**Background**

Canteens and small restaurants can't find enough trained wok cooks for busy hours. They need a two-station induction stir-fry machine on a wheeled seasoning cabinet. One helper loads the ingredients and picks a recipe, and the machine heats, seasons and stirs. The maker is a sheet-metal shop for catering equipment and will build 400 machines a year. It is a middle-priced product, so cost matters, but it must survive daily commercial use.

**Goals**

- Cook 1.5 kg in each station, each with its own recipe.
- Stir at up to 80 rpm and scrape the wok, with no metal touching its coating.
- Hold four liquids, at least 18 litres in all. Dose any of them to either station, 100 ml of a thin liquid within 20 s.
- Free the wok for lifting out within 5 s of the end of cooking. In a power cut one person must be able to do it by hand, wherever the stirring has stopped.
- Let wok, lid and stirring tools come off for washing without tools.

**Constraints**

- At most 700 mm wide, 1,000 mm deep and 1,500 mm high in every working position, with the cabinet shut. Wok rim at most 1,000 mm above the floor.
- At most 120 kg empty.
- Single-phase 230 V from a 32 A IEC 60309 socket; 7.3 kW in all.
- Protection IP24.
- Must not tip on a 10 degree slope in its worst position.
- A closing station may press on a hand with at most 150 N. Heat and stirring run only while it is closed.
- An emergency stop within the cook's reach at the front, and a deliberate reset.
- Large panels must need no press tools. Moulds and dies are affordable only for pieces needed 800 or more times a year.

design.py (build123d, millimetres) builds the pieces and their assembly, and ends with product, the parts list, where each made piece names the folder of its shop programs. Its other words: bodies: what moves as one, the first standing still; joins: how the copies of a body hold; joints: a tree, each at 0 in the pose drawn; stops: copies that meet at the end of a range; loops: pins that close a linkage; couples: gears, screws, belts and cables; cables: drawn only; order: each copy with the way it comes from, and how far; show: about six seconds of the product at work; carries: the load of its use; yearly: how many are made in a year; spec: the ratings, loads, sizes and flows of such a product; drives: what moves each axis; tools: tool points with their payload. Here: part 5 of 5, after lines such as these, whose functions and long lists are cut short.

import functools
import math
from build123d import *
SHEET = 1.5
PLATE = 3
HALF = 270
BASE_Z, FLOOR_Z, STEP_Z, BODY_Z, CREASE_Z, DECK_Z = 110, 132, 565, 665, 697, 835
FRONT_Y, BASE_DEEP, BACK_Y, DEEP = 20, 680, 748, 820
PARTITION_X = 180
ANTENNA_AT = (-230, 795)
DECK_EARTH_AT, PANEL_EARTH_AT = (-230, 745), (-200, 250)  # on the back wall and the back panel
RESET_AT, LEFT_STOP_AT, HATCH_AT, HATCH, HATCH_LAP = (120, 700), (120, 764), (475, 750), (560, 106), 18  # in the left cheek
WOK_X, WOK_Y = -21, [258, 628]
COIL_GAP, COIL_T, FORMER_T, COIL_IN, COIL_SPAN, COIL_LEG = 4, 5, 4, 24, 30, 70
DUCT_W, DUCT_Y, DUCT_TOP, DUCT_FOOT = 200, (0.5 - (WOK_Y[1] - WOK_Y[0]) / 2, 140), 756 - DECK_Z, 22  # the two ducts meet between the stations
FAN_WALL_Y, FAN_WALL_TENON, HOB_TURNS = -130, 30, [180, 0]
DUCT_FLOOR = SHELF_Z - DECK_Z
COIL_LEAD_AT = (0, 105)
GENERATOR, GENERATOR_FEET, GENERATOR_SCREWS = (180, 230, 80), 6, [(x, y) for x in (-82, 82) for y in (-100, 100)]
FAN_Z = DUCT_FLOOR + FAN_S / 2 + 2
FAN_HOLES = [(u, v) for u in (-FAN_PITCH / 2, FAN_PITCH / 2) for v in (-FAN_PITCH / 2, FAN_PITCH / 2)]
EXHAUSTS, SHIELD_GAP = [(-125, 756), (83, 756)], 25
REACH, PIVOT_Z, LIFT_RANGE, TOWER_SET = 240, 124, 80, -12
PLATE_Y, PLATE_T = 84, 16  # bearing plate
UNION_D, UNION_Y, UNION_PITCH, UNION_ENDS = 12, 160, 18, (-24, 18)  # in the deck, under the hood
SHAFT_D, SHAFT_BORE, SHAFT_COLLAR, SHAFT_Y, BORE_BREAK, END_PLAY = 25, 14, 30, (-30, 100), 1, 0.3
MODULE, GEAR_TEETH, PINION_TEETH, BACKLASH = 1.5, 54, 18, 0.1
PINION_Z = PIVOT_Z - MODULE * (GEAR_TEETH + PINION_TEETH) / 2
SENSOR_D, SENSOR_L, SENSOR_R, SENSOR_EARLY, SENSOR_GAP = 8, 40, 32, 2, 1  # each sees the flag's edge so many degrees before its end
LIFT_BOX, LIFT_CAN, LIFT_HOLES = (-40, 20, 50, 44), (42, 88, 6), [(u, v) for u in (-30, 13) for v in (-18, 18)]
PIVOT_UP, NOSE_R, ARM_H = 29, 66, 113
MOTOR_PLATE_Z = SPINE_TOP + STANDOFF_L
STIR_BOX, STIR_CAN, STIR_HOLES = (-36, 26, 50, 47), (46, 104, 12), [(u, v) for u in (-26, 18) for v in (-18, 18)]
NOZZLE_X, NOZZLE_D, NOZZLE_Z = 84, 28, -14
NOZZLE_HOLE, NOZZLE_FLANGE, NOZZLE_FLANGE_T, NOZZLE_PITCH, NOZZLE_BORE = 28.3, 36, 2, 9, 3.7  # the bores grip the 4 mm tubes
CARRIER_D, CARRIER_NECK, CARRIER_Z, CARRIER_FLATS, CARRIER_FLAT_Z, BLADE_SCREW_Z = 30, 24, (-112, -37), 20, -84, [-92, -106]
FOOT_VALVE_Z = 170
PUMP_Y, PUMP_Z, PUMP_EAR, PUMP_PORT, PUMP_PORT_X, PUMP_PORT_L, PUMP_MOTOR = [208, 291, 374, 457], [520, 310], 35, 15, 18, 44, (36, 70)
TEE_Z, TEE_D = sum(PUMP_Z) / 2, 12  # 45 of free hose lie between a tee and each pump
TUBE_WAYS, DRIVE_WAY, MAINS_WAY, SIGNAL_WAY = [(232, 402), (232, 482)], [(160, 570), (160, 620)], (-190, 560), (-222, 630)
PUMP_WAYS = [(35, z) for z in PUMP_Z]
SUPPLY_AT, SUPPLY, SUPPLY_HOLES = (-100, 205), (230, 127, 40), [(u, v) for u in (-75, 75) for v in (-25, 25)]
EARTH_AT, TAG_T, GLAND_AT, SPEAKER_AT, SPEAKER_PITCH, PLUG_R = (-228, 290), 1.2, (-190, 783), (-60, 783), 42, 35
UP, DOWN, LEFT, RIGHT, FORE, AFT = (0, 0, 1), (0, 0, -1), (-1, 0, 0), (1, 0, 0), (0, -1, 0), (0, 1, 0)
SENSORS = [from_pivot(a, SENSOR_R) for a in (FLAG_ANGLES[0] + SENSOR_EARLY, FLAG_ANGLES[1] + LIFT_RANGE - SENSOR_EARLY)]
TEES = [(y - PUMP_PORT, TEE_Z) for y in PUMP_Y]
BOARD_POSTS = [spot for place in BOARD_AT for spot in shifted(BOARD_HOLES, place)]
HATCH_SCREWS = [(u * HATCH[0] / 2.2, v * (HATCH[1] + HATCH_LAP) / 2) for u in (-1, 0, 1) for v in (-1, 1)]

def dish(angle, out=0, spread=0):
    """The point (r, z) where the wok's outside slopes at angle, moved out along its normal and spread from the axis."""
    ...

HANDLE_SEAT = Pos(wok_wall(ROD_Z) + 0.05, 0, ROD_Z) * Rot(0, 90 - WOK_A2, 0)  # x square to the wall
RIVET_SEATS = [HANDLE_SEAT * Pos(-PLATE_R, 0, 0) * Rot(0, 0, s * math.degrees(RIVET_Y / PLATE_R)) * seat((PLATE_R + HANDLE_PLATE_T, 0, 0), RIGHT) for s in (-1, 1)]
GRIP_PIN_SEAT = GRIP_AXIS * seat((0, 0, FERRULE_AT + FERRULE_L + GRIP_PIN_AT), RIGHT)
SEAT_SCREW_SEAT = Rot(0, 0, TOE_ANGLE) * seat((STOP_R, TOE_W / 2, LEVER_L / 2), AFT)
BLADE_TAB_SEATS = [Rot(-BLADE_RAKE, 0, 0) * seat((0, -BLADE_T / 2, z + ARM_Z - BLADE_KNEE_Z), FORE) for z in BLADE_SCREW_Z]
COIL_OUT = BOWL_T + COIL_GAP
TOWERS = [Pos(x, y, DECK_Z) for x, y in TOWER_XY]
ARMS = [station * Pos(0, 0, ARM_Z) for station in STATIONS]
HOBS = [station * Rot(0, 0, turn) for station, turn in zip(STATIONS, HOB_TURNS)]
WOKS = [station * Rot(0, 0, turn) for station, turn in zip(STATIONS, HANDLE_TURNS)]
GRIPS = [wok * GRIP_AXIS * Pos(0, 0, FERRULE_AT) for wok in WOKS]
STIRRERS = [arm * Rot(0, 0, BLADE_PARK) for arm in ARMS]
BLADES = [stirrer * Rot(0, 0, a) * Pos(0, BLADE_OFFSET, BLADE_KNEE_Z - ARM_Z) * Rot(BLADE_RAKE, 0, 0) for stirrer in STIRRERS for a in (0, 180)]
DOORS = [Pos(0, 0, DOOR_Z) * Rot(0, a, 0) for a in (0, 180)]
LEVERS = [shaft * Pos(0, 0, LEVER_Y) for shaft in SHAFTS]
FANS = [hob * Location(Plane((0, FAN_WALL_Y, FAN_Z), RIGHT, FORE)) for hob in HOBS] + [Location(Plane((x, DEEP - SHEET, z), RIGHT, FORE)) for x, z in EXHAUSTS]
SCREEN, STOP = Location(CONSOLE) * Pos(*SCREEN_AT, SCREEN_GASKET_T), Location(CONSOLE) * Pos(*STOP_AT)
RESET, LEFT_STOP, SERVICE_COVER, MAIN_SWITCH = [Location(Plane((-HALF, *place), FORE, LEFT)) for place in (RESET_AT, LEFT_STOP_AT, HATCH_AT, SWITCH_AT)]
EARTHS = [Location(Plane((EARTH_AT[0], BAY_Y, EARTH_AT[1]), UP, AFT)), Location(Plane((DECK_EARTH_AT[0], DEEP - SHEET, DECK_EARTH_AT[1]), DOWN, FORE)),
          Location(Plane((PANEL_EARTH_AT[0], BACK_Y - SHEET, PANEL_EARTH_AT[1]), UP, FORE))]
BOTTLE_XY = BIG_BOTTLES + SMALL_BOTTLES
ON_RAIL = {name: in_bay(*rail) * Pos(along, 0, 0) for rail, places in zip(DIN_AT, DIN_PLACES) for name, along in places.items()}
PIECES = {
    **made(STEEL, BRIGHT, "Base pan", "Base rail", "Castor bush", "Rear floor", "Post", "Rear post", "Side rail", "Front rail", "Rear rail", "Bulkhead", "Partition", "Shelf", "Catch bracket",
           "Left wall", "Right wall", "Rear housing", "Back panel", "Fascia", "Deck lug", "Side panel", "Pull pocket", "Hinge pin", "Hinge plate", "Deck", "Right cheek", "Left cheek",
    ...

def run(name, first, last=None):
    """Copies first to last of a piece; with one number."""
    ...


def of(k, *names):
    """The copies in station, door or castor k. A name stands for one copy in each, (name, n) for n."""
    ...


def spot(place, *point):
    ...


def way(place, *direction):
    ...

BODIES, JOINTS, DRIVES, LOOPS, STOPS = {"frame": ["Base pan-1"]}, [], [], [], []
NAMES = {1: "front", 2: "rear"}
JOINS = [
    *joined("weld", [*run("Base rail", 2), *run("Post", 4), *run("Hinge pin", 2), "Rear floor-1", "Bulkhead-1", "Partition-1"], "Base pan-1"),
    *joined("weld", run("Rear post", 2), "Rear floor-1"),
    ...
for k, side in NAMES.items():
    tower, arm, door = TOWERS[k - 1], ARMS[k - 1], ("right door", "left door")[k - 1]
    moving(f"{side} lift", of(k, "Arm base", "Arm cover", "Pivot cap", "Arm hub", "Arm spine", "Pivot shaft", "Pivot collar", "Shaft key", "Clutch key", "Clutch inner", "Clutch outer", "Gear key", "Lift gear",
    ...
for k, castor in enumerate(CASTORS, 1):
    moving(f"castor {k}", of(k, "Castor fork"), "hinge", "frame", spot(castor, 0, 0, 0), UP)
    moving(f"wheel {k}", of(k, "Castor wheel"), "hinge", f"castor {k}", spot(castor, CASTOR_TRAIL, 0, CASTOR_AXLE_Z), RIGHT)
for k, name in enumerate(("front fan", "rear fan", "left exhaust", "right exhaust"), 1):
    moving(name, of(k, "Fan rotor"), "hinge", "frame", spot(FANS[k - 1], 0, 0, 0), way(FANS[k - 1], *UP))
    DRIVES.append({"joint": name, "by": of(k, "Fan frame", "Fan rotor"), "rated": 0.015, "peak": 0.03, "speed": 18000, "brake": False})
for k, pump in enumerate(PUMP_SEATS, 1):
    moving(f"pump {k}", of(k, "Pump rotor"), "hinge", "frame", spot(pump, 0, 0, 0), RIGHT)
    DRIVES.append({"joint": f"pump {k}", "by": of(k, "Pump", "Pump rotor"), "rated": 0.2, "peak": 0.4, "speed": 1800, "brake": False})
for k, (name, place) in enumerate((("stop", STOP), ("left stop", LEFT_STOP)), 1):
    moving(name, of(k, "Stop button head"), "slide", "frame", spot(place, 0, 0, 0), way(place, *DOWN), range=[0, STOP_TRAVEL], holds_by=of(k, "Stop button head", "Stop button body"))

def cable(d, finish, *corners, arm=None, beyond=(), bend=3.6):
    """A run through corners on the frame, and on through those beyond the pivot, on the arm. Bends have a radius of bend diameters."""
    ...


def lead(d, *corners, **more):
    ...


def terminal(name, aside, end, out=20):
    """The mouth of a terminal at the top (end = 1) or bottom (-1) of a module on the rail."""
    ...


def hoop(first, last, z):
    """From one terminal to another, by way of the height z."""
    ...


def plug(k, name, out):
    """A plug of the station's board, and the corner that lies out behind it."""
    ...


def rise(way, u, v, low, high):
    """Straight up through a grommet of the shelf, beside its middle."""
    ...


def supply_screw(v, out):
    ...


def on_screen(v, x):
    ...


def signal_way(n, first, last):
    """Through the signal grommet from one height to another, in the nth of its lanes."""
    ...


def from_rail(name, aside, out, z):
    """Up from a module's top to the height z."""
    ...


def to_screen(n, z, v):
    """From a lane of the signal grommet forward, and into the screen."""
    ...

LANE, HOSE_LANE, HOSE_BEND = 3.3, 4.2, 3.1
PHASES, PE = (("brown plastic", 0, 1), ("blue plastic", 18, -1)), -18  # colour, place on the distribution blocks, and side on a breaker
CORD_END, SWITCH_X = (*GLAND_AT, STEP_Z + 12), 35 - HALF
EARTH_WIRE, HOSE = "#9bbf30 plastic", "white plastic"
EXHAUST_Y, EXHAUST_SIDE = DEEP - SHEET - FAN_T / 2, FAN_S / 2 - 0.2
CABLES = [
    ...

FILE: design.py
    *[cable(3.5, finish, *hoop(terminal(f"Hob breaker-{k}", 4.5 * s, 1, 20 * k), terminal("Contactor-1", 27 * k - 41 - 7 * s, 1, 20 * k), 561 - 4 * s)) for finish, _, s in PHASES for k in NAMES],
    lead(7, *from_rail("Supply breaker-1", 0, 40, 590), (57.5, 650, 590), (57.5, 650, SUPPLY_AT[1] - 35), *supply_screw(-35, 44.5)[1::-1]),
    # Earth, a clamp for each wire
    cable(4.5, EARTH_WIRE, *hoop((CORD_END[0] + 4.5, *CORD_END[1:]), terminal("Mains terminals-1", PE, 1, 8), 608)),
    cable(4.5, EARTH_WIRE, *from_rail("Mains terminals-1", PE, 22, 562), *signal_way(1, 562, 695), spot(EARTHS[1], 50, 0, 3.5), spot(EARTHS[1], 22, 0, 3.5)),
    cable(4.5, EARTH_WIRE, terminal("Mains terminals-1", PE, -1, 8), (*terminal("Mains terminals-1", PE, -1, 8)[:2], 441), spot(EARTHS[0], 100, 0, 3.5), spot(EARTHS[0], 22, 0, 3.5)),
    cable(4.5, EARTH_WIRE, terminal("Mains terminals-1", PE, -1, 22), (*terminal("Mains terminals-1", PE, -1, 22)[:2], 400), (PANEL_EARTH_AT[0], 590, 370), (PANEL_EARTH_AT[0], 630, 200),
          (PANEL_EARTH_AT[0], 690, 200), (PANEL_EARTH_AT[0], 700, 310), spot(EARTHS[2], 60, 0, 3.5), spot(EARTHS[2], 22, 0, 3.5)),  # its loop lets the panel be set aside
    # 24 V through the fuses; the motor rails pass both motor contactors
    lead(7, *supply_screw(10, 26), (*terminal("Fuse terminals-1", 20, -1, 50)[:2], SUPPLY_AT[1] + 70), terminal("Fuse terminals-1", 20, -1, 50)),
    *[lead(5, *hoop(terminal("Fuse terminals-1", 8 * k - 32, -1, 4 + 8 * k), terminal("Motor contactor-1", 10 * k - 25, -1, 4 + 8 * k), 288)) for k in NAMES],
    *[lead(5, *hoop(terminal("Motor contactor-1", 10 * k - 25, 1, 4 + 8 * k), terminal("Motor contactor-2", 10 * k - 25, 1, 4 + 8 * k), 411)) for k in NAMES],
    lead(4, *hoop(terminal("Fuse terminals-1", 8, -1, 42), terminal("Safety relay-1", 5, -1, 42), 288)),
    lead(5, *from_rail("Fuse terminals-1", 8, 50, 415), (-31, 638, 415), *signal_way(2, 415, 735), *to_screen(2, 735, -28)),
    lead(3, *from_rail("Fuse terminals-1", 18, 50, 405), (-21, 636, 405), *signal_way(3, 405, EXHAUSTS[0][1]), (SIGNAL_WAY[0], EXHAUST_Y, EXHAUSTS[0][1]), (EXHAUSTS[0][0] - EXHAUST_SIDE, EXHAUST_Y, EXHAUSTS[0][1])),
    lead(3, *[(x + s * EXHAUST_SIDE, EXHAUST_Y, z) for (x, z), s in zip(EXHAUSTS, (1, -1))]),
    # Stop circuit: a ring from the relay to the left stop button, on to the front one and back; the reset button; and the coil and mirror contact of each contactor
    lead(5, *from_rail("Safety relay-1", -6, 66, 550), *signal_way(5, 550, 712), (-200, 400, 712), spot(LEFT_STOP, 0, 0, -70), spot(LEFT_STOP, 0, 0, -47)),
    lead(5, spot(LEFT_STOP, 0, 10, -47), spot(LEFT_STOP, 0, 10, -65), spot(LEFT_STOP, 20, 10, -120), spot(STOP, 0, 12, -80), spot(STOP, 0, 12, -47)),
    lead(5, *from_rail("Safety relay-1", -6, 76, 574), *signal_way(6, 574, 768), (SIGNAL_WAY[0], sum(WOK_Y) / 2, 768), (130, sum(WOK_Y) / 2, 768), (130, 330, 725), (130, 150, 725), spot(STOP, 0, 0, -80), spot(STOP, 0, 0, -47)),
    lead(4, *from_rail("Safety relay-1", 0, 76, 584), *signal_way(0, 584, RESET_AT[1]), (-205, 400, RESET_AT[1]), spot(RESET, 0, 0, -65), spot(RESET, 0, 0, -47)),
    lead(4, *from_rail("Safety relay-1", 6, 70, 434), (*terminal("Contactor-1", 27, -1, 44)[:2], 434), terminal("Contactor-1", 27, -1, 44)),
    *[lead(4, *hoop(terminal("Safety relay-1", -7, -1, 42 - 7 * k), terminal(f"Motor contactor-{k}", 18, -1, 42 - 7 * k), 288)) for k in NAMES],
    # Screen: bus, speaker and antenna
    lead(5, *plug(1, "bus in", 170), (plug(1, "bus in", 0)[0][0], 690, 600), *signal_way(4, 600, 727), *to_screen(4, 727, -38)),
    lead(5, *plug(1, "bus out", 25), *plug(2, "bus in", 25)[::-1]),  # the second board's outgoing plug takes the 120 ohm terminator, which isn't drawn
    lead(3, (SPEAKER_AT[0] - 20, SPEAKER_AT[1], 590), (SPEAKER_AT[0] - 50, SPEAKER_AT[1], 590), *signal_way(7, 590, 745), *to_screen(7, 745, 28)),
    lead(3, *on_screen(38, ANTENNA_AT[0]), (ANTENNA_AT[0], 130, ANTENNA_AT[1]), (ANTENNA_AT[0], DEEP - 12, ANTENNA_AT[1])),
]
for k, side in NAMES.items():
    hob, tower, arm, drive_way, tube_way = HOBS[k - 1], TOWERS[k - 1], ARMS[k - 1], DRIVE_WAY[k - 1], TUBE_WAYS[k - 1]
    box_top, box_end, duct_end = DUCT_FLOOR + GENERATOR_FEET + GENERATOR[2] - 15, GENERATOR[1] / 2, DUCT_Y[1] + 18
    feed, feed_z, mains_x, low = terminal("Contactor-1", 27 * k - 40.5, -1, 35), 432 - 12 * k, MAINS_WAY[0] + 15 - 10 * k, 680 + 12 * k
    rail, lead_z = terminal("Motor contactor-2", 10 * k - 25, -1, 52), MOTOR_PLATE_Z + PLATE + STIR_BOX[3] - STIR_CAN[0] / 2

    def under_tower(name, u, v, x, y):
        """From the board up through the shelf, to a point under the tower."""
        end = (*spot(tower, x, y, 0)[:2], low + u)
        return *plug(k, name, drive_way[1] + v - 520), *rise(drive_way, u, v, 570, low + u), (drive_way[0] + u, *end[1:]), end

    def through_pivot(u, v):
        """Out of the bore of the shaft, in the arm."""
        return spot(arm, REACH + u, -20, PIVOT_UP + v), spot(arm, REACH + u, -55.5 - u, PIVOT_UP + v)

    CABLES += [
        lead(9, feed, (*feed[:2], feed_z), (mains_x, MAINS_WAY[1], feed_z), (mains_x, MAINS_WAY[1], 674), (mains_x, spot(hob, 0, duct_end + 2, 0)[1], 674),
             spot(hob, 40, duct_end + 2, 674 - DECK_Z), spot(hob, 40, box_end, 674 - DECK_Z)),
        lead(6, rail, (*rail[:2], 284), (rail[0], 690 - 10 * k, 284), *plug(k, "power", 169 - 10 * k)[::-1]),
        lead(4, *plug(k, "heat", drive_way[1] - 520), *rise(drive_way, -7, 0, 570, 684), (drive_way[0] - 7, spot(hob, 0, duct_end, 0)[1], 684), spot(hob, 60, duct_end, 684 - DECK_Z), spot(hob, 60, box_end, 684 - DECK_Z)),
        *[cable(5, "white plastic", spot(hob, x, COIL_LEAD_AT[1], box_top), spot(hob, x, COIL_LEAD_AT[1], dish(16, COIL_OUT + COIL_T + FORMER_T)[1])) for x in (2, 8)],
        lead(2.5, spot(hob, 3, 98, box_top), spot(hob, 3, 98, DUCT_TOP + 9), spot(hob, 0, 8, DUCT_TOP + 11)),  # it serves both sensors
        lead(3, spot(hob, 30, -box_end, FAN_Z), spot(hob, 30, FAN_WALL_Y, FAN_Z)),
        lead(6, *under_tower("lift", 7, 0, -LIFT_CAN[2], 123), spot(tower, -LIFT_CAN[2], 123, PINION_Z + LIFT_BOX[0] - LIFT_CAN[1])),
        *[lead(3, *under_tower(name, 3 * s, -7, 30.5 * s, 133), spot(tower, 30.5 * s, 133, 100), spot(tower, x, 137, z), spot(tower, x, PLATE_Y + SENSOR_L, z))
          for name, s, (x, z) in zip(("down", "up"), (-1, 1), SENSORS)],
        lead(5, *under_tower("stir", 0, 6, 30, 143), spot(tower, 30, 143, PIVOT_Z), spot(tower, 0, 122, PIVOT_Z), spot(tower, 0, SHAFT_Y[1], PIVOT_Z), arm=f"{side} lift",
             beyond=[*through_pivot(0, 0), spot(arm, 185, -55.5, PIVOT_UP), spot(arm, 160, -30, lead_z), spot(arm, 160, STIR_CAN[2], lead_z), spot(arm, STIR_CAN[1] - STIR_BOX[0], STIR_CAN[2], lead_z)]),
    ]
    for n, (y, (u, v)) in enumerate(zip(PUMP_Y, ((-1, -1), (1, -1), (-1, 1), (1, 1)))):
        z, down = PUMP_Z[k - 1], 2 * k - 3
        port, port_z = (PARTITION_X + SHEET + PUMP_PORT_X, y + PUMP_PORT), z + down * PUMP_PORT_L
        lane, union = (tube_way[0] + u * HOSE_LANE, tube_way[1] + v * HOSE_LANE), (u * UNION_PITCH * (1 - v / 2), UNION_Y)
        if k == 1:  # the upper pumps' ports point down
            leaving = [(*port, port_z - 26), (port[0] + 50, port[1], port_z - 26), (port[0] + 50, port[1], port_z + 20), (*lane, 590), (*lane, 680)]
        else:
            level = 672 - v * HOSE_LANE
            leaving = [(*port, port_z + 30), (226, y - 25, 440), (*lane, 590), (*lane, level), (lane[0], spot(tower, *union, 0)[1], level)]
        nozzle_x, nozzle_y = NOZZLE_X - u * NOZZLE_PITCH / 2, v * NOZZLE_PITCH / 2
        gate = (PUMP_WAYS[k - 1][0] + u * 3, z + v * 3)
        start, corner = plug(k, f"pump {n + 1}", 70)
        CABLES += [
            # 8 mm hose runs as far as the deck; only the last half metre, from the union through the pivot, is 4 mm tube
            cable(8, HOSE, (*port, port_z), *leaving, spot(tower, *union, -55), spot(tower, *union, UNION_ENDS[0]), bend=HOSE_BEND),
            cable(4, HOSE, spot(tower, *union, UNION_ENDS[1]), spot(tower, *union, 45), *[spot(tower, u * LANE, 157 + v * LANE, z) for z in (95, PIVOT_Z + v * LANE)],
                  spot(tower, u * LANE, SHAFT_Y[1], PIVOT_Z + v * LANE), arm=f"{side} lift",
                  beyond=[*through_pivot(u * LANE, v * LANE), spot(arm, nozzle_x, -55.5 - u * LANE, PIVOT_UP + v * LANE), spot(arm, nozzle_x, nozzle_y, PIVOT_UP + v * LANE), spot(arm, nozzle_x, nozzle_y, NOZZLE_Z - 3)]),
            cable(8, HOSE, (port[0], y - PUMP_PORT, TEE_Z - down * 16), (port[0], y - PUMP_PORT, port_z)),
            lead(3.5, start, corner, (gate[0], corner[1], gate[1]), (gate[0], 485, gate[1]), (84 + 3 * u, 485, gate[1]), (84 + 3 * u, y, gate[1]), (PARTITION_X + SHEET - PUMP_MOTOR[1], y, gate[1])),
        ]
for (x, y), (tee_y, _) in zip(BOTTLE_XY, [TEES[n] for n in (0, 1, 3, 2)]):
    CABLES.append(cable(8, "#8d9094 plastic", (x, y, FOOT_VALVE_Z + 44), (x, y, 470), (x - 15, y, 606), (95, tee_y, 606), (95, tee_y, TEE_Z), (PARTITION_X + SHEET - 30, tee_y, TEE_Z)))


# ---- Order of assembly

def put(copies, side=None, travel=40, **more):
    copies = [copies] if isinstance(copies, str) else copies
    return {"put": copies, **({"from": list(side), "travel": travel} if side else {}), **more}


def group(name, steps, side=None, travel=40, **more):
    """Builds a group aside, and puts it."""
    return [{"group": name, "steps": steps}, put(f"@{name}", side, travel, **more)]


def door_steps(k):
    """The stay hangs on its post first; the door then drops with its sleeve into the stay's eye."""
    bushes, top, outward = of(k, ("Door bush", 2)), way(DOORS[k - 1], *UP), 3 - 2 * k
    return [
        *[put(name, path=[[0, 0, -40], [0, -250, 0]]) for name in (f"Stay post-{k}", f"Door stay-{k}", f"Stay washer-{k + 2}", f"Stay post screw-{k}")],
        *group(f"door {k}", [
            put(of(k, "Door frame")), put(of(k, "Stay nut"), DOWN), put(of(k, "Stay pivot"), DOWN), put(of(k, "Door glass"), AFT), put(of(k, "Handle strip"), AFT), put(of(k, "Hinge stile"), AFT), put(of(k, "Strike disc"), AFT),
            put(bushes[0], [-v for v in top]), put(bushes[1], top)], path=[[0, 0, 11.5], [0, -60, 0]]),
        *group(f"top hinge {k}", [put(of(k, "Hinge plate")), put(f"Hinge pin-{k + 2}", DOWN)], path=[[0, 0, 12], [0, -100, 0]]),
        put(of(3 - k, ("Hinge screw", 2)), UP),
        *[put(of(k, name), path=[[0, 0, -drop], [0, 15, 0], [aside * outward, 0, 0], [0, 0, 25], [0, -80, 0]]) for name, drop, aside in (("Stay washer", 1.5, 25), ("Stay pivot screw", 9, 9.5))]]


def fan_steps(k, **way_in):
    """A fan with its guard, and a lock nut slid into each of its open corners."""
    nuts = [put(nut, way(FANS[k - 1], *(RIGHT if u > 0 else LEFT)), 20) for nut, (u, _) in zip(of(k, ("Fan nut", 4)), FAN_HOLES)]
    return group(f"fan {k}", [put(of(k, "Fan frame", "Fan rotor")), *nuts, put(of(k, "Fan guard"), way(FANS[k - 1], *UP))], **way_in)


def hob_steps(k):
    return [
        put(of(k, "Generator"), UP, 100), put(of(k, ("Generator screw", 4)), UP),
        *group(f"hob {k}", [
            put(of(k, "Duct")), put(of(k, "Fan wall"), DOWN, 140), put(f"Grommet-{k + 8}", UP), put(of(k, "Coil former", "Coil winding", "Pan sensor", "Ring sensor"), UP), put(of(k, ("Coil screw", 4)), DOWN),
            *fan_steps(k, side=way(HOBS[k - 1], *FORE), travel=70), put(of(k, ("Fan screw", 4)), way(HOBS[k - 1], *AFT))], UP, 150),
        put(of(k, ("Duct screw", 4)), UP)]


def wok_steps(k):
    wok = WOKS[k - 1]
    along = way(GRIPS[k - 1], *UP)
    return group(f"wok {k}", [
        put(of(k, "Wok")),
        *group(f"handle {k}", [put(of(k, "Handle plate")), put(of(k, "Handle rod"), way(wok * HANDLE_SEAT, *RIGHT))], way(wok * HANDLE_SEAT, *RIGHT)),
        *[put(rivet, way(wok * place, *UP)) for rivet, place in zip(of(k, ("Handle rivet", 2)), RIVET_SEATS)],
        put(of(k, "Ferrule"), along, 150), put(of(k, "Grip pin"), way(wok * GRIP_PIN_SEAT, *UP)), *[put(of(k, name), along, 150) for name in ("Grip", "Handle cap")]], UP, 120)


def arm_steps(k):
    return [
        put(of(k, "Arm spine")), put(of(k, ("Hub dowel", 2)), UP),
        *group(f"spindle unit {k}", [
            put(of(k, "Spindle housing")),
            *group(f"spindle {k}", [put(of(k, "Spindle")), put(of(k, "Spindle bearing outer", "Spindle bearing inner"), DOWN, 70),
                                    put(of(k, "Locating bearing outer", "Locating bearing inner"), UP, 70)], UP, 120),
            put(of(k, "Circlip"), UP, 60), put(of(k, "Spindle seal"), DOWN, 60), put(of(k, "Slinger"), DOWN, 60), put(of(k, "Drive pin"), way(STIRRERS[k - 1], *RIGHT))], UP, 100),
        put(of(k, ("Housing screw", 4)), UP), put(of(k, "Nozzle block"), UP), put(of(k, ("Motor standoff", 4)), UP),
        *group(f"stirrer drive {k}", [put(of(k, "Stirrer motor", "Stirrer motor sleeve")), put(of(k, "Motor plate"), DOWN), put(of(k, ("Stirrer motor screw", 4)), DOWN)], UP, 50),
        put(of(k, ("Plate screw", 4)), UP), put(of(k, "Arm hub"), UP), put(of(k, ("Hub screw", 4)), UP),
        put(of(k, "Arm base"), DOWN, 160), put(of(k, ("Base screw", 2)), DOWN)]


def tower_steps(k):
    outer, inner, dowels = of(k, ("Pivot bearing outer", 2)), of(k, ("Pivot bearing inner", 2)), of(k, ("Tower dowel", 2))
    blades, wipers, screws = of(k, ("Blade", 2)), of(k, ("Wiper", 2)), of(k, ("Blade screw", 4))
    sides, toe = [way(place * BLADE_TAB_SEATS[0], *UP) for place in BLADES[2 * k - 2:2 * k]], LEVERS[k - 1] * SEAT_SCREW_SEAT
    return [put(of(k, ("Union", 4)), UP), put(of(k, ("Union nut", 4)), path=[[0, 0, -90], [-40, 0, 0], [0, 0, -100]]), put(of(k, "Tower shim"), UP), put(of(k, "Tower gasket"), UP), *group(f"tower {k}", [
        put(of(k, "Tower face")), put(dowels[0], DOWN), put([outer[0], inner[0]], AFT), put(of(k, ("Pillar", 4)), AFT),
        *group(f"shaft {k}", [
            put(of(k, "Pivot shaft")), put(of(k, "Clutch key"), LEFT),
            *group(f"gear {k}", [put(of(k, "Clutch inner", "Clutch outer")), put(of(k, "Gear key"), LEFT), put(of(k, "Lift gear"), AFT)], AFT, 70),
            *group(f"lever {k}", [put(of(k, "Stop lever")), put(of(k, "Seat screw"), way(toe, *UP)), put(of(k, "Seat nut"), way(toe, *DOWN))], AFT)], AFT, 140),
        *group(f"plate {k}", [
            put(of(k, "Bearing plate")), put(dowels[1], DOWN), put([outer[1], inner[1]], FORE), put(of(k, "Stop pin"), FORE), put(of(k, "Stop screw"), FORE), put(of(k, "Stop buffer"), FORE),
            put(of(k, ("End sensor", 2)), AFT, 50), put(of(k, ("Sensor nut", 2)), AFT)], AFT, 60),
        put(of(k, ("Pillar screw", 4)), AFT),
        *group(f"lift drive {k}", [
            put(of(k, "Lift motor", "Lift motor shaft")), put(of(k, "Pinion key"), UP, 10), *[put(of(k, name), FORE) for name in ("Pinion", "Pinion washer", "Pinion screw")]], AFT, 70),
        put(of(k, ("Lift motor screw", 4)), AFT, 70),
        put(of(k, "Pivot seal"), FORE, 60), put(of(k, "Pivot collar"), FORE), put(of(k, "Shaft key"), LEFT), put(of(k, "Tray holder"), FORE), put(of(k, ("Holder screw", 2)), FORE),
        *group(f"hood {k}", [put(of(k, "Tower hood")), put(of(k, "Hood back"), AFT)], UP, 190), put(of(k, ("Hood screw", 2)), LEFT),
        *group(f"arm {k}", arm_steps(k), FORE, 120), put(of(k, "Hub set screw"), UP),
        *group(f"cover {k}", [put(of(k, "Arm cover")), put(of(k, ("Cover clip", 2)), DOWN)], UP, 120),
        put(of(k, ("Tail washer", 3)), RIGHT), put(of(k, ("Tail screw", 3)), RIGHT), put(of(k, ("Cover screw", 2)), AFT), put(of(k, "Pivot cap"), FORE),
        *[put(of(k, name), DOWN, 90) for name in ("Lid cushion", "Lid", "Lid hub")],
        *group(f"stirrer {k}", [
            put(of(k, "Blade carrier")),
            *[step for n in (0, 1) for step in (*group(blades[n].lower(), [put(blades[n]), put(wipers[n], way(BLADES[2 * k - 2 + n], *DOWN))], sides[n]), put(screws[2 * n:2 * n + 2], sides[n]))]], DOWN, 60),
        put(of(k, "Ball plunger"), way(STIRRERS[k - 1], *FORE), 25)], UP, 170),
        put(of(k, ("Tower bolt", 4)), DOWN)]


OUT, IN = way(SCREEN, *UP), way(SCREEN, *DOWN)
ORDER = [
    put("Base pan-1"), put([*run("Panel pin", 2), *run("Filter pin", 4)], DOWN), put(run("Base rail", 2), DOWN), put(run("Castor bush", 4), DOWN), put("Rear floor-1", AFT), put(run("Hinge pin", 2), UP),
    put([*run("Post", 4), *run("Rear post", 2)], UP), put(run("Rivet nut", 4, 9), AFT),

    *group("bulkhead", [put("Bulkhead-1"), put(run("Board standoff", len(BOARD_POSTS)), FORE), put(["Earth stud-1", *run("Rail nut", 4)], FORE)], UP, 550),
    *group("partition", [put("Partition-1"), put(run("Pump nut", 16), LEFT)], UP, 550),
    *group("shelf", [put("Shelf-1"), put([*run("Hinge nut", 4), *run("Hob nut", 16), *run("Stay nut", 3, 4)], DOWN), put(run("Hand hole nut", 4), UP), put(run("Catch bracket", 2), DOWN)], UP, 60),
    put(run("Side rail", 2), UP), put(["Front rail-1", "Rear rail-1"], UP), put("Rear housing-1", AFT, 90),
    *group("left wall", [put("Left wall-1"), put(run("Switch nut", 2), RIGHT)], LEFT), put("Right wall-1", RIGHT), put(run("Rivet nut", 3), UP),
    *[step for k in (2, 3) for step in group(f"lug {k}", [put(f"Deck lug-{k}"), put(f"Lug nut-{k}", FORE)], UP)],
    put([copy for k in range(1, 5) for copy in of(k, "Castor head", "Castor fork", "Castor wheel")], DOWN),
    put(run("Grommet", 6), UP), put(run("Grommet", 7, 8), AFT),
    put(run("Catch magnet", 2), FORE), put(run("Catch nut", 2), AFT), put(run("Catch magnet", 3, 4), RIGHT), put(run("Catch nut", 3, 4), path=[[-15, 0, 0], [0, 0, -60], [80, 0, 0]]),
    put(run("DIN rail", 2), AFT, 280), put(run("Rail screw", 4), AFT), *[put(name, AFT, 280) for name in ON_RAIL],
    put(["Main switch-1", "Switch flap-1"], LEFT, 80), put(run("Switch screw", 2), LEFT),
    put("Power supply-1", AFT, 280), put(run("Supply screw", 4), FORE), put(run("Station board", 2), AFT, 280), put(run("Board screw", len(BOARD_POSTS)), AFT),
    *[put(f"Earth {name}-1", AFT) for name in ("tag", "washer", "nut")], put("Mains gland-1", DOWN), put("Gland nut-1", path=[[0, 0, 15], [0, -120, 0], [0, 0, -100], [0, 200, 0]]),
    put("Speaker-1", path=[[0, 0, 5], [0, -110, 0], [0, 0, -100], [0, 200, 0]]), put(run("Speaker screw", 4), DOWN),
    put(run("Speaker nut", 4), path=[[0, 0, 35], [0, -110, 0], [0, 0, -130], [0, 200, 0]]),
    put([copy for k in range(1, 9) for copy in of(k, "Pump", "Pump rotor")], RIGHT, 170), put(run("Pump screw", 16), RIGHT), put(run("Tee", 4), RIGHT, 130), put(run("Tee nut", 4), LEFT),
    *hob_steps(2), *hob_steps(1),
    put(run("Air filter", 2), path=[[0, 0, 15], [0, -520, 0]]), put("Small bottle-1", path=[[0, 0, 2], [25, 0, 0], [0, -450, 0]]), put("Small bottle-2", FORE, 450),
    put(run("Large bottle", 2), FORE, 250), put(run("Foot valve", 4), UP, 310),
    *door_steps(1), *door_steps(2),
    *group("fascia", [put("Fascia-1"), *group("lug 1", [put("Deck lug-1"), put("Lug nut-1", AFT)], UP)], FORE, 60), put(run("Fascia screw", 3), UP), put(run("Deck gasket", 2), UP),
    *group("deck", [
        put("Deck-1"), *group("left cheek", [put("Left cheek-1"), put(run("Service nut", len(HATCH_SCREWS)), RIGHT)], LEFT),
        put("Right cheek-1", RIGHT), put(run("Tower bracket", 2), path=[[-30, 0, 0], [0, 0, -180]]), put("Deck beam-1", DOWN, 180), put("Earth stud-2", AFT),
        *group("guard", [put("Splash guard-1"), put("Guard rim-1", AFT)], AFT), put([*run("Handle rest", 2), *run("Tray stop", 2)], UP),
        put(run("Bowl bed", 2), UP), put(run("Bowl", 2), UP, 70), put(run("Bowl seal", 2), UP), put(run("Seat ring", 2), UP),
        *[put(f"Earth {name}-2", FORE) for name in ("tag", "washer", "nut")], put("Antenna-1", AFT), put("Antenna nut-1", FORE),
        *[step for k in (3, 4) for step in fan_steps(k, path=[[0, -3, 0], [0, 0, -180]])], put(run("Shield spacer", 8), AFT), put("Outlet shield-1", AFT), put(run("Shield screw", 8), AFT),
        put("Screen gasket-1", OUT), put(["Screen-1", "Screen glass-1"], OUT, 60), put("Screen clamp-1", IN), put(run("Screen screw", 2), IN),
        put(["Stop button body-1", "Stop button head-1"], OUT), put("Stop button nut-1", IN), put("Stop button contacts-1", IN),
        put("Reset button body-1", LEFT), put("Reset button nut-1", RIGHT), put("Reset button contacts-1", RIGHT),
        put(["Stop button body-2", "Stop button head-2"], LEFT), put("Stop button nut-2", path=[[60, 0, 0], [0, 0, -150]]), put("Stop button contacts-2", RIGHT),
        *wok_steps(1), *wok_steps(2), *tower_steps(2), *tower_steps(1), put(run("Drip tray", 2), path=[[0, 0, 9], [0, -26, 0], [150, 0, 0]])], UP, 150),
    put("Deck screw-1", FORE), put(run("Deck screw", 2, 3), AFT), put("Service cover-1", LEFT), put(run("Service screw", len(HATCH_SCREWS)), LEFT),
    *[put(of(k, name), path=path) for k, path in ((1, [[0, 0, -20], [100, 0, 0]]), (2, [[0, 0, -80], [-30, 0, 0], [0, 250, 0]])) for name in ("Hand hole cover", ("Hand hole screw", 2))],
    *group("back panel", [put("Back panel-1"), put("Earth stud-3", AFT), *[put(f"Earth {name}-3", FORE) for name in ("tag", "washer", "nut")]], path=[[0, 8, 0], [0, 0, -40], [0, 100, 0]]),
    put(run("Back screw", 6), AFT),
    *group("side panel", [put("Side panel-1"), put([*run("Pull pocket", 2), *run("Strike disc", 3, 4)], LEFT)],
           turn={"at": [HALF, 0, FLOOR_Z], "axis": list(AFT), "angle": 25}, path=[[0, 0, 8], [60, 0, 0]]),
    put("Mains plug-1", AFT, 100),
]

product = {
    "name": "Two-station automatic stir-fry machine",
    "yearly": 400,
    "pieces": PIECES,
    "bodies": BODIES,
    "joins": JOINS,
    "joints": JOINTS,
    "loops": LOOPS,
    "stops": STOPS,
    "drives": DRIVES,
    "couples": [{"follows": f"{side} pinion", "drive": f"{side} lift", "ratio": GEAR_TEETH / PINION_TEETH, "between": of(k, "Pinion", "Lift gear")} for k, side in NAMES.items()],
    # The payload is the batch that the blades stir; the wok carries it, and the arm lifts only its own lid and blades
    "tools": [{"on": f"Blade carrier-{k}", "at": spot(ARMS[k - 1], 0, 0, CARRIER_Z[0]), "payload_kg": 1.5} for k in NAMES],
    # Rails
    #   230 V, 32 A: plug, 6 mm2 cord, gland, main switch (C32 RCBO), distribution blocks. A C6 breaker feeds the 24 V supply; a C20 breaker and two poles of the contactor feed
    #   each generator (15.2 A, 2.5 mm2); the screen holds the sum to 7.3 kW. Frame, deck and back panel have an earth stud each; the cases of supply and generators are screwed to the frame.
    #   24 V, 21 A, all through the fuse terminals: 1 A for the safety relay and the contactors' coils, 1.6 A for the exhaust fans (0.7 A), and 2 A for the screen computer, whose bus cable
    #   takes it on to the logic of both boards (0.9 A in all) with RS-485. On each board a 0.1 A resettable fuse guards the end sensors' leads.
    #   24 V motor rails: a 10 A fuse each, then a 20 A pole of each motor contactor in series, to the boards' power plugs (1.5 mm2). With all bridges at their limits a rail draws 8.6 A,
    #   and the supply gives 19.3 A. A soft-start transistor on each board charges its capacitors.
    # Each station's board; only the pumps' plugs are alike, and the two of the bus
    #   Lift motor: bridge U3 (1.3 A, limited at 2.2 A) and Hall encoder, plug "lift", 6 mm cable under the tower. It drives through the one-way clutch: the arm closes by its own weight
    #   until the seat screw meets the stop pin, and can be raised by hand at any time, with the blades anywhere; the clutch then holds it.
    #   Stirrer motor: bridge U4 (2.5 A, limited at 3.3 A), speed pulse and park switch, plug "stir", 5 mm cable through the pivot bore. The controller stops blades that jam.
    #   Pumps: bridges U5 to U8 (0.4 A each, limited at 0.78 A), plugs "pump 1" to "pump 4"; thick sauces run slowly, and a short run backward stops the drip.
    #   End sensors: inputs "down" and "up", high only while the flag is seen; blades and heat run only while "down" is high.
    #   Generator: plug "heat", off unless driven; the generator feeds its coil, runs its fan, and limits the wok to 240 C by the infrared sensor under the heated ring.
    # Each stop button has one contact in each of the two channels of the safety relay, which drops all three contactors and watches their mirror contacts. It closes again only when the reset button is pressed.
    # Each board reads its motor rail: when that falls it clears its outputs and tells the screen, and the cook starts the recipe anew. The worms hold the arms; there are no brakes.
    "cables": CABLES,
    "order": ORDER,
    "show": [{"move": {"front lift": LIFT_RANGE, "rear lift": 40}, "seconds": 1.3},
             {"move": {"front lift": 0, "rear lift": LIFT_RANGE}, "seconds": 1.3},
             {"move": {"rear lift": 0, "front stirrer": 360, **{f"pump {k}": 720 for k in range(1, 5)}, "front fan": 1440}, "seconds": 1.3},
             {"move": {"front stirrer": 1080, "rear stirrer": 720, **{f"pump {k}": 720 for k in range(5, 9)}, "rear fan": 1440}, "seconds": 1.5, "steady": True},
             {"move": {"front lift": 60, "right door": 80}, "seconds": 1.2}],
    "carries": [{"on": [f"Wok-{k}"], "newtons": 15} for k in NAMES] + [{"on": ["Base pan-1"], "newtons": 210}],
    # Splash-proof, not tight: what passes the doors and air slots drains by the base; the electrics lie behind membrane grommets, and above the shelf
    "spec": {"grams": 100000, "volts": 230, "watts": 7300, "ip": 24,
             "loads": [{"joint": drive["joint"], "newton_metres": drive["peak"]} for drive in DRIVES[:4]]},
}
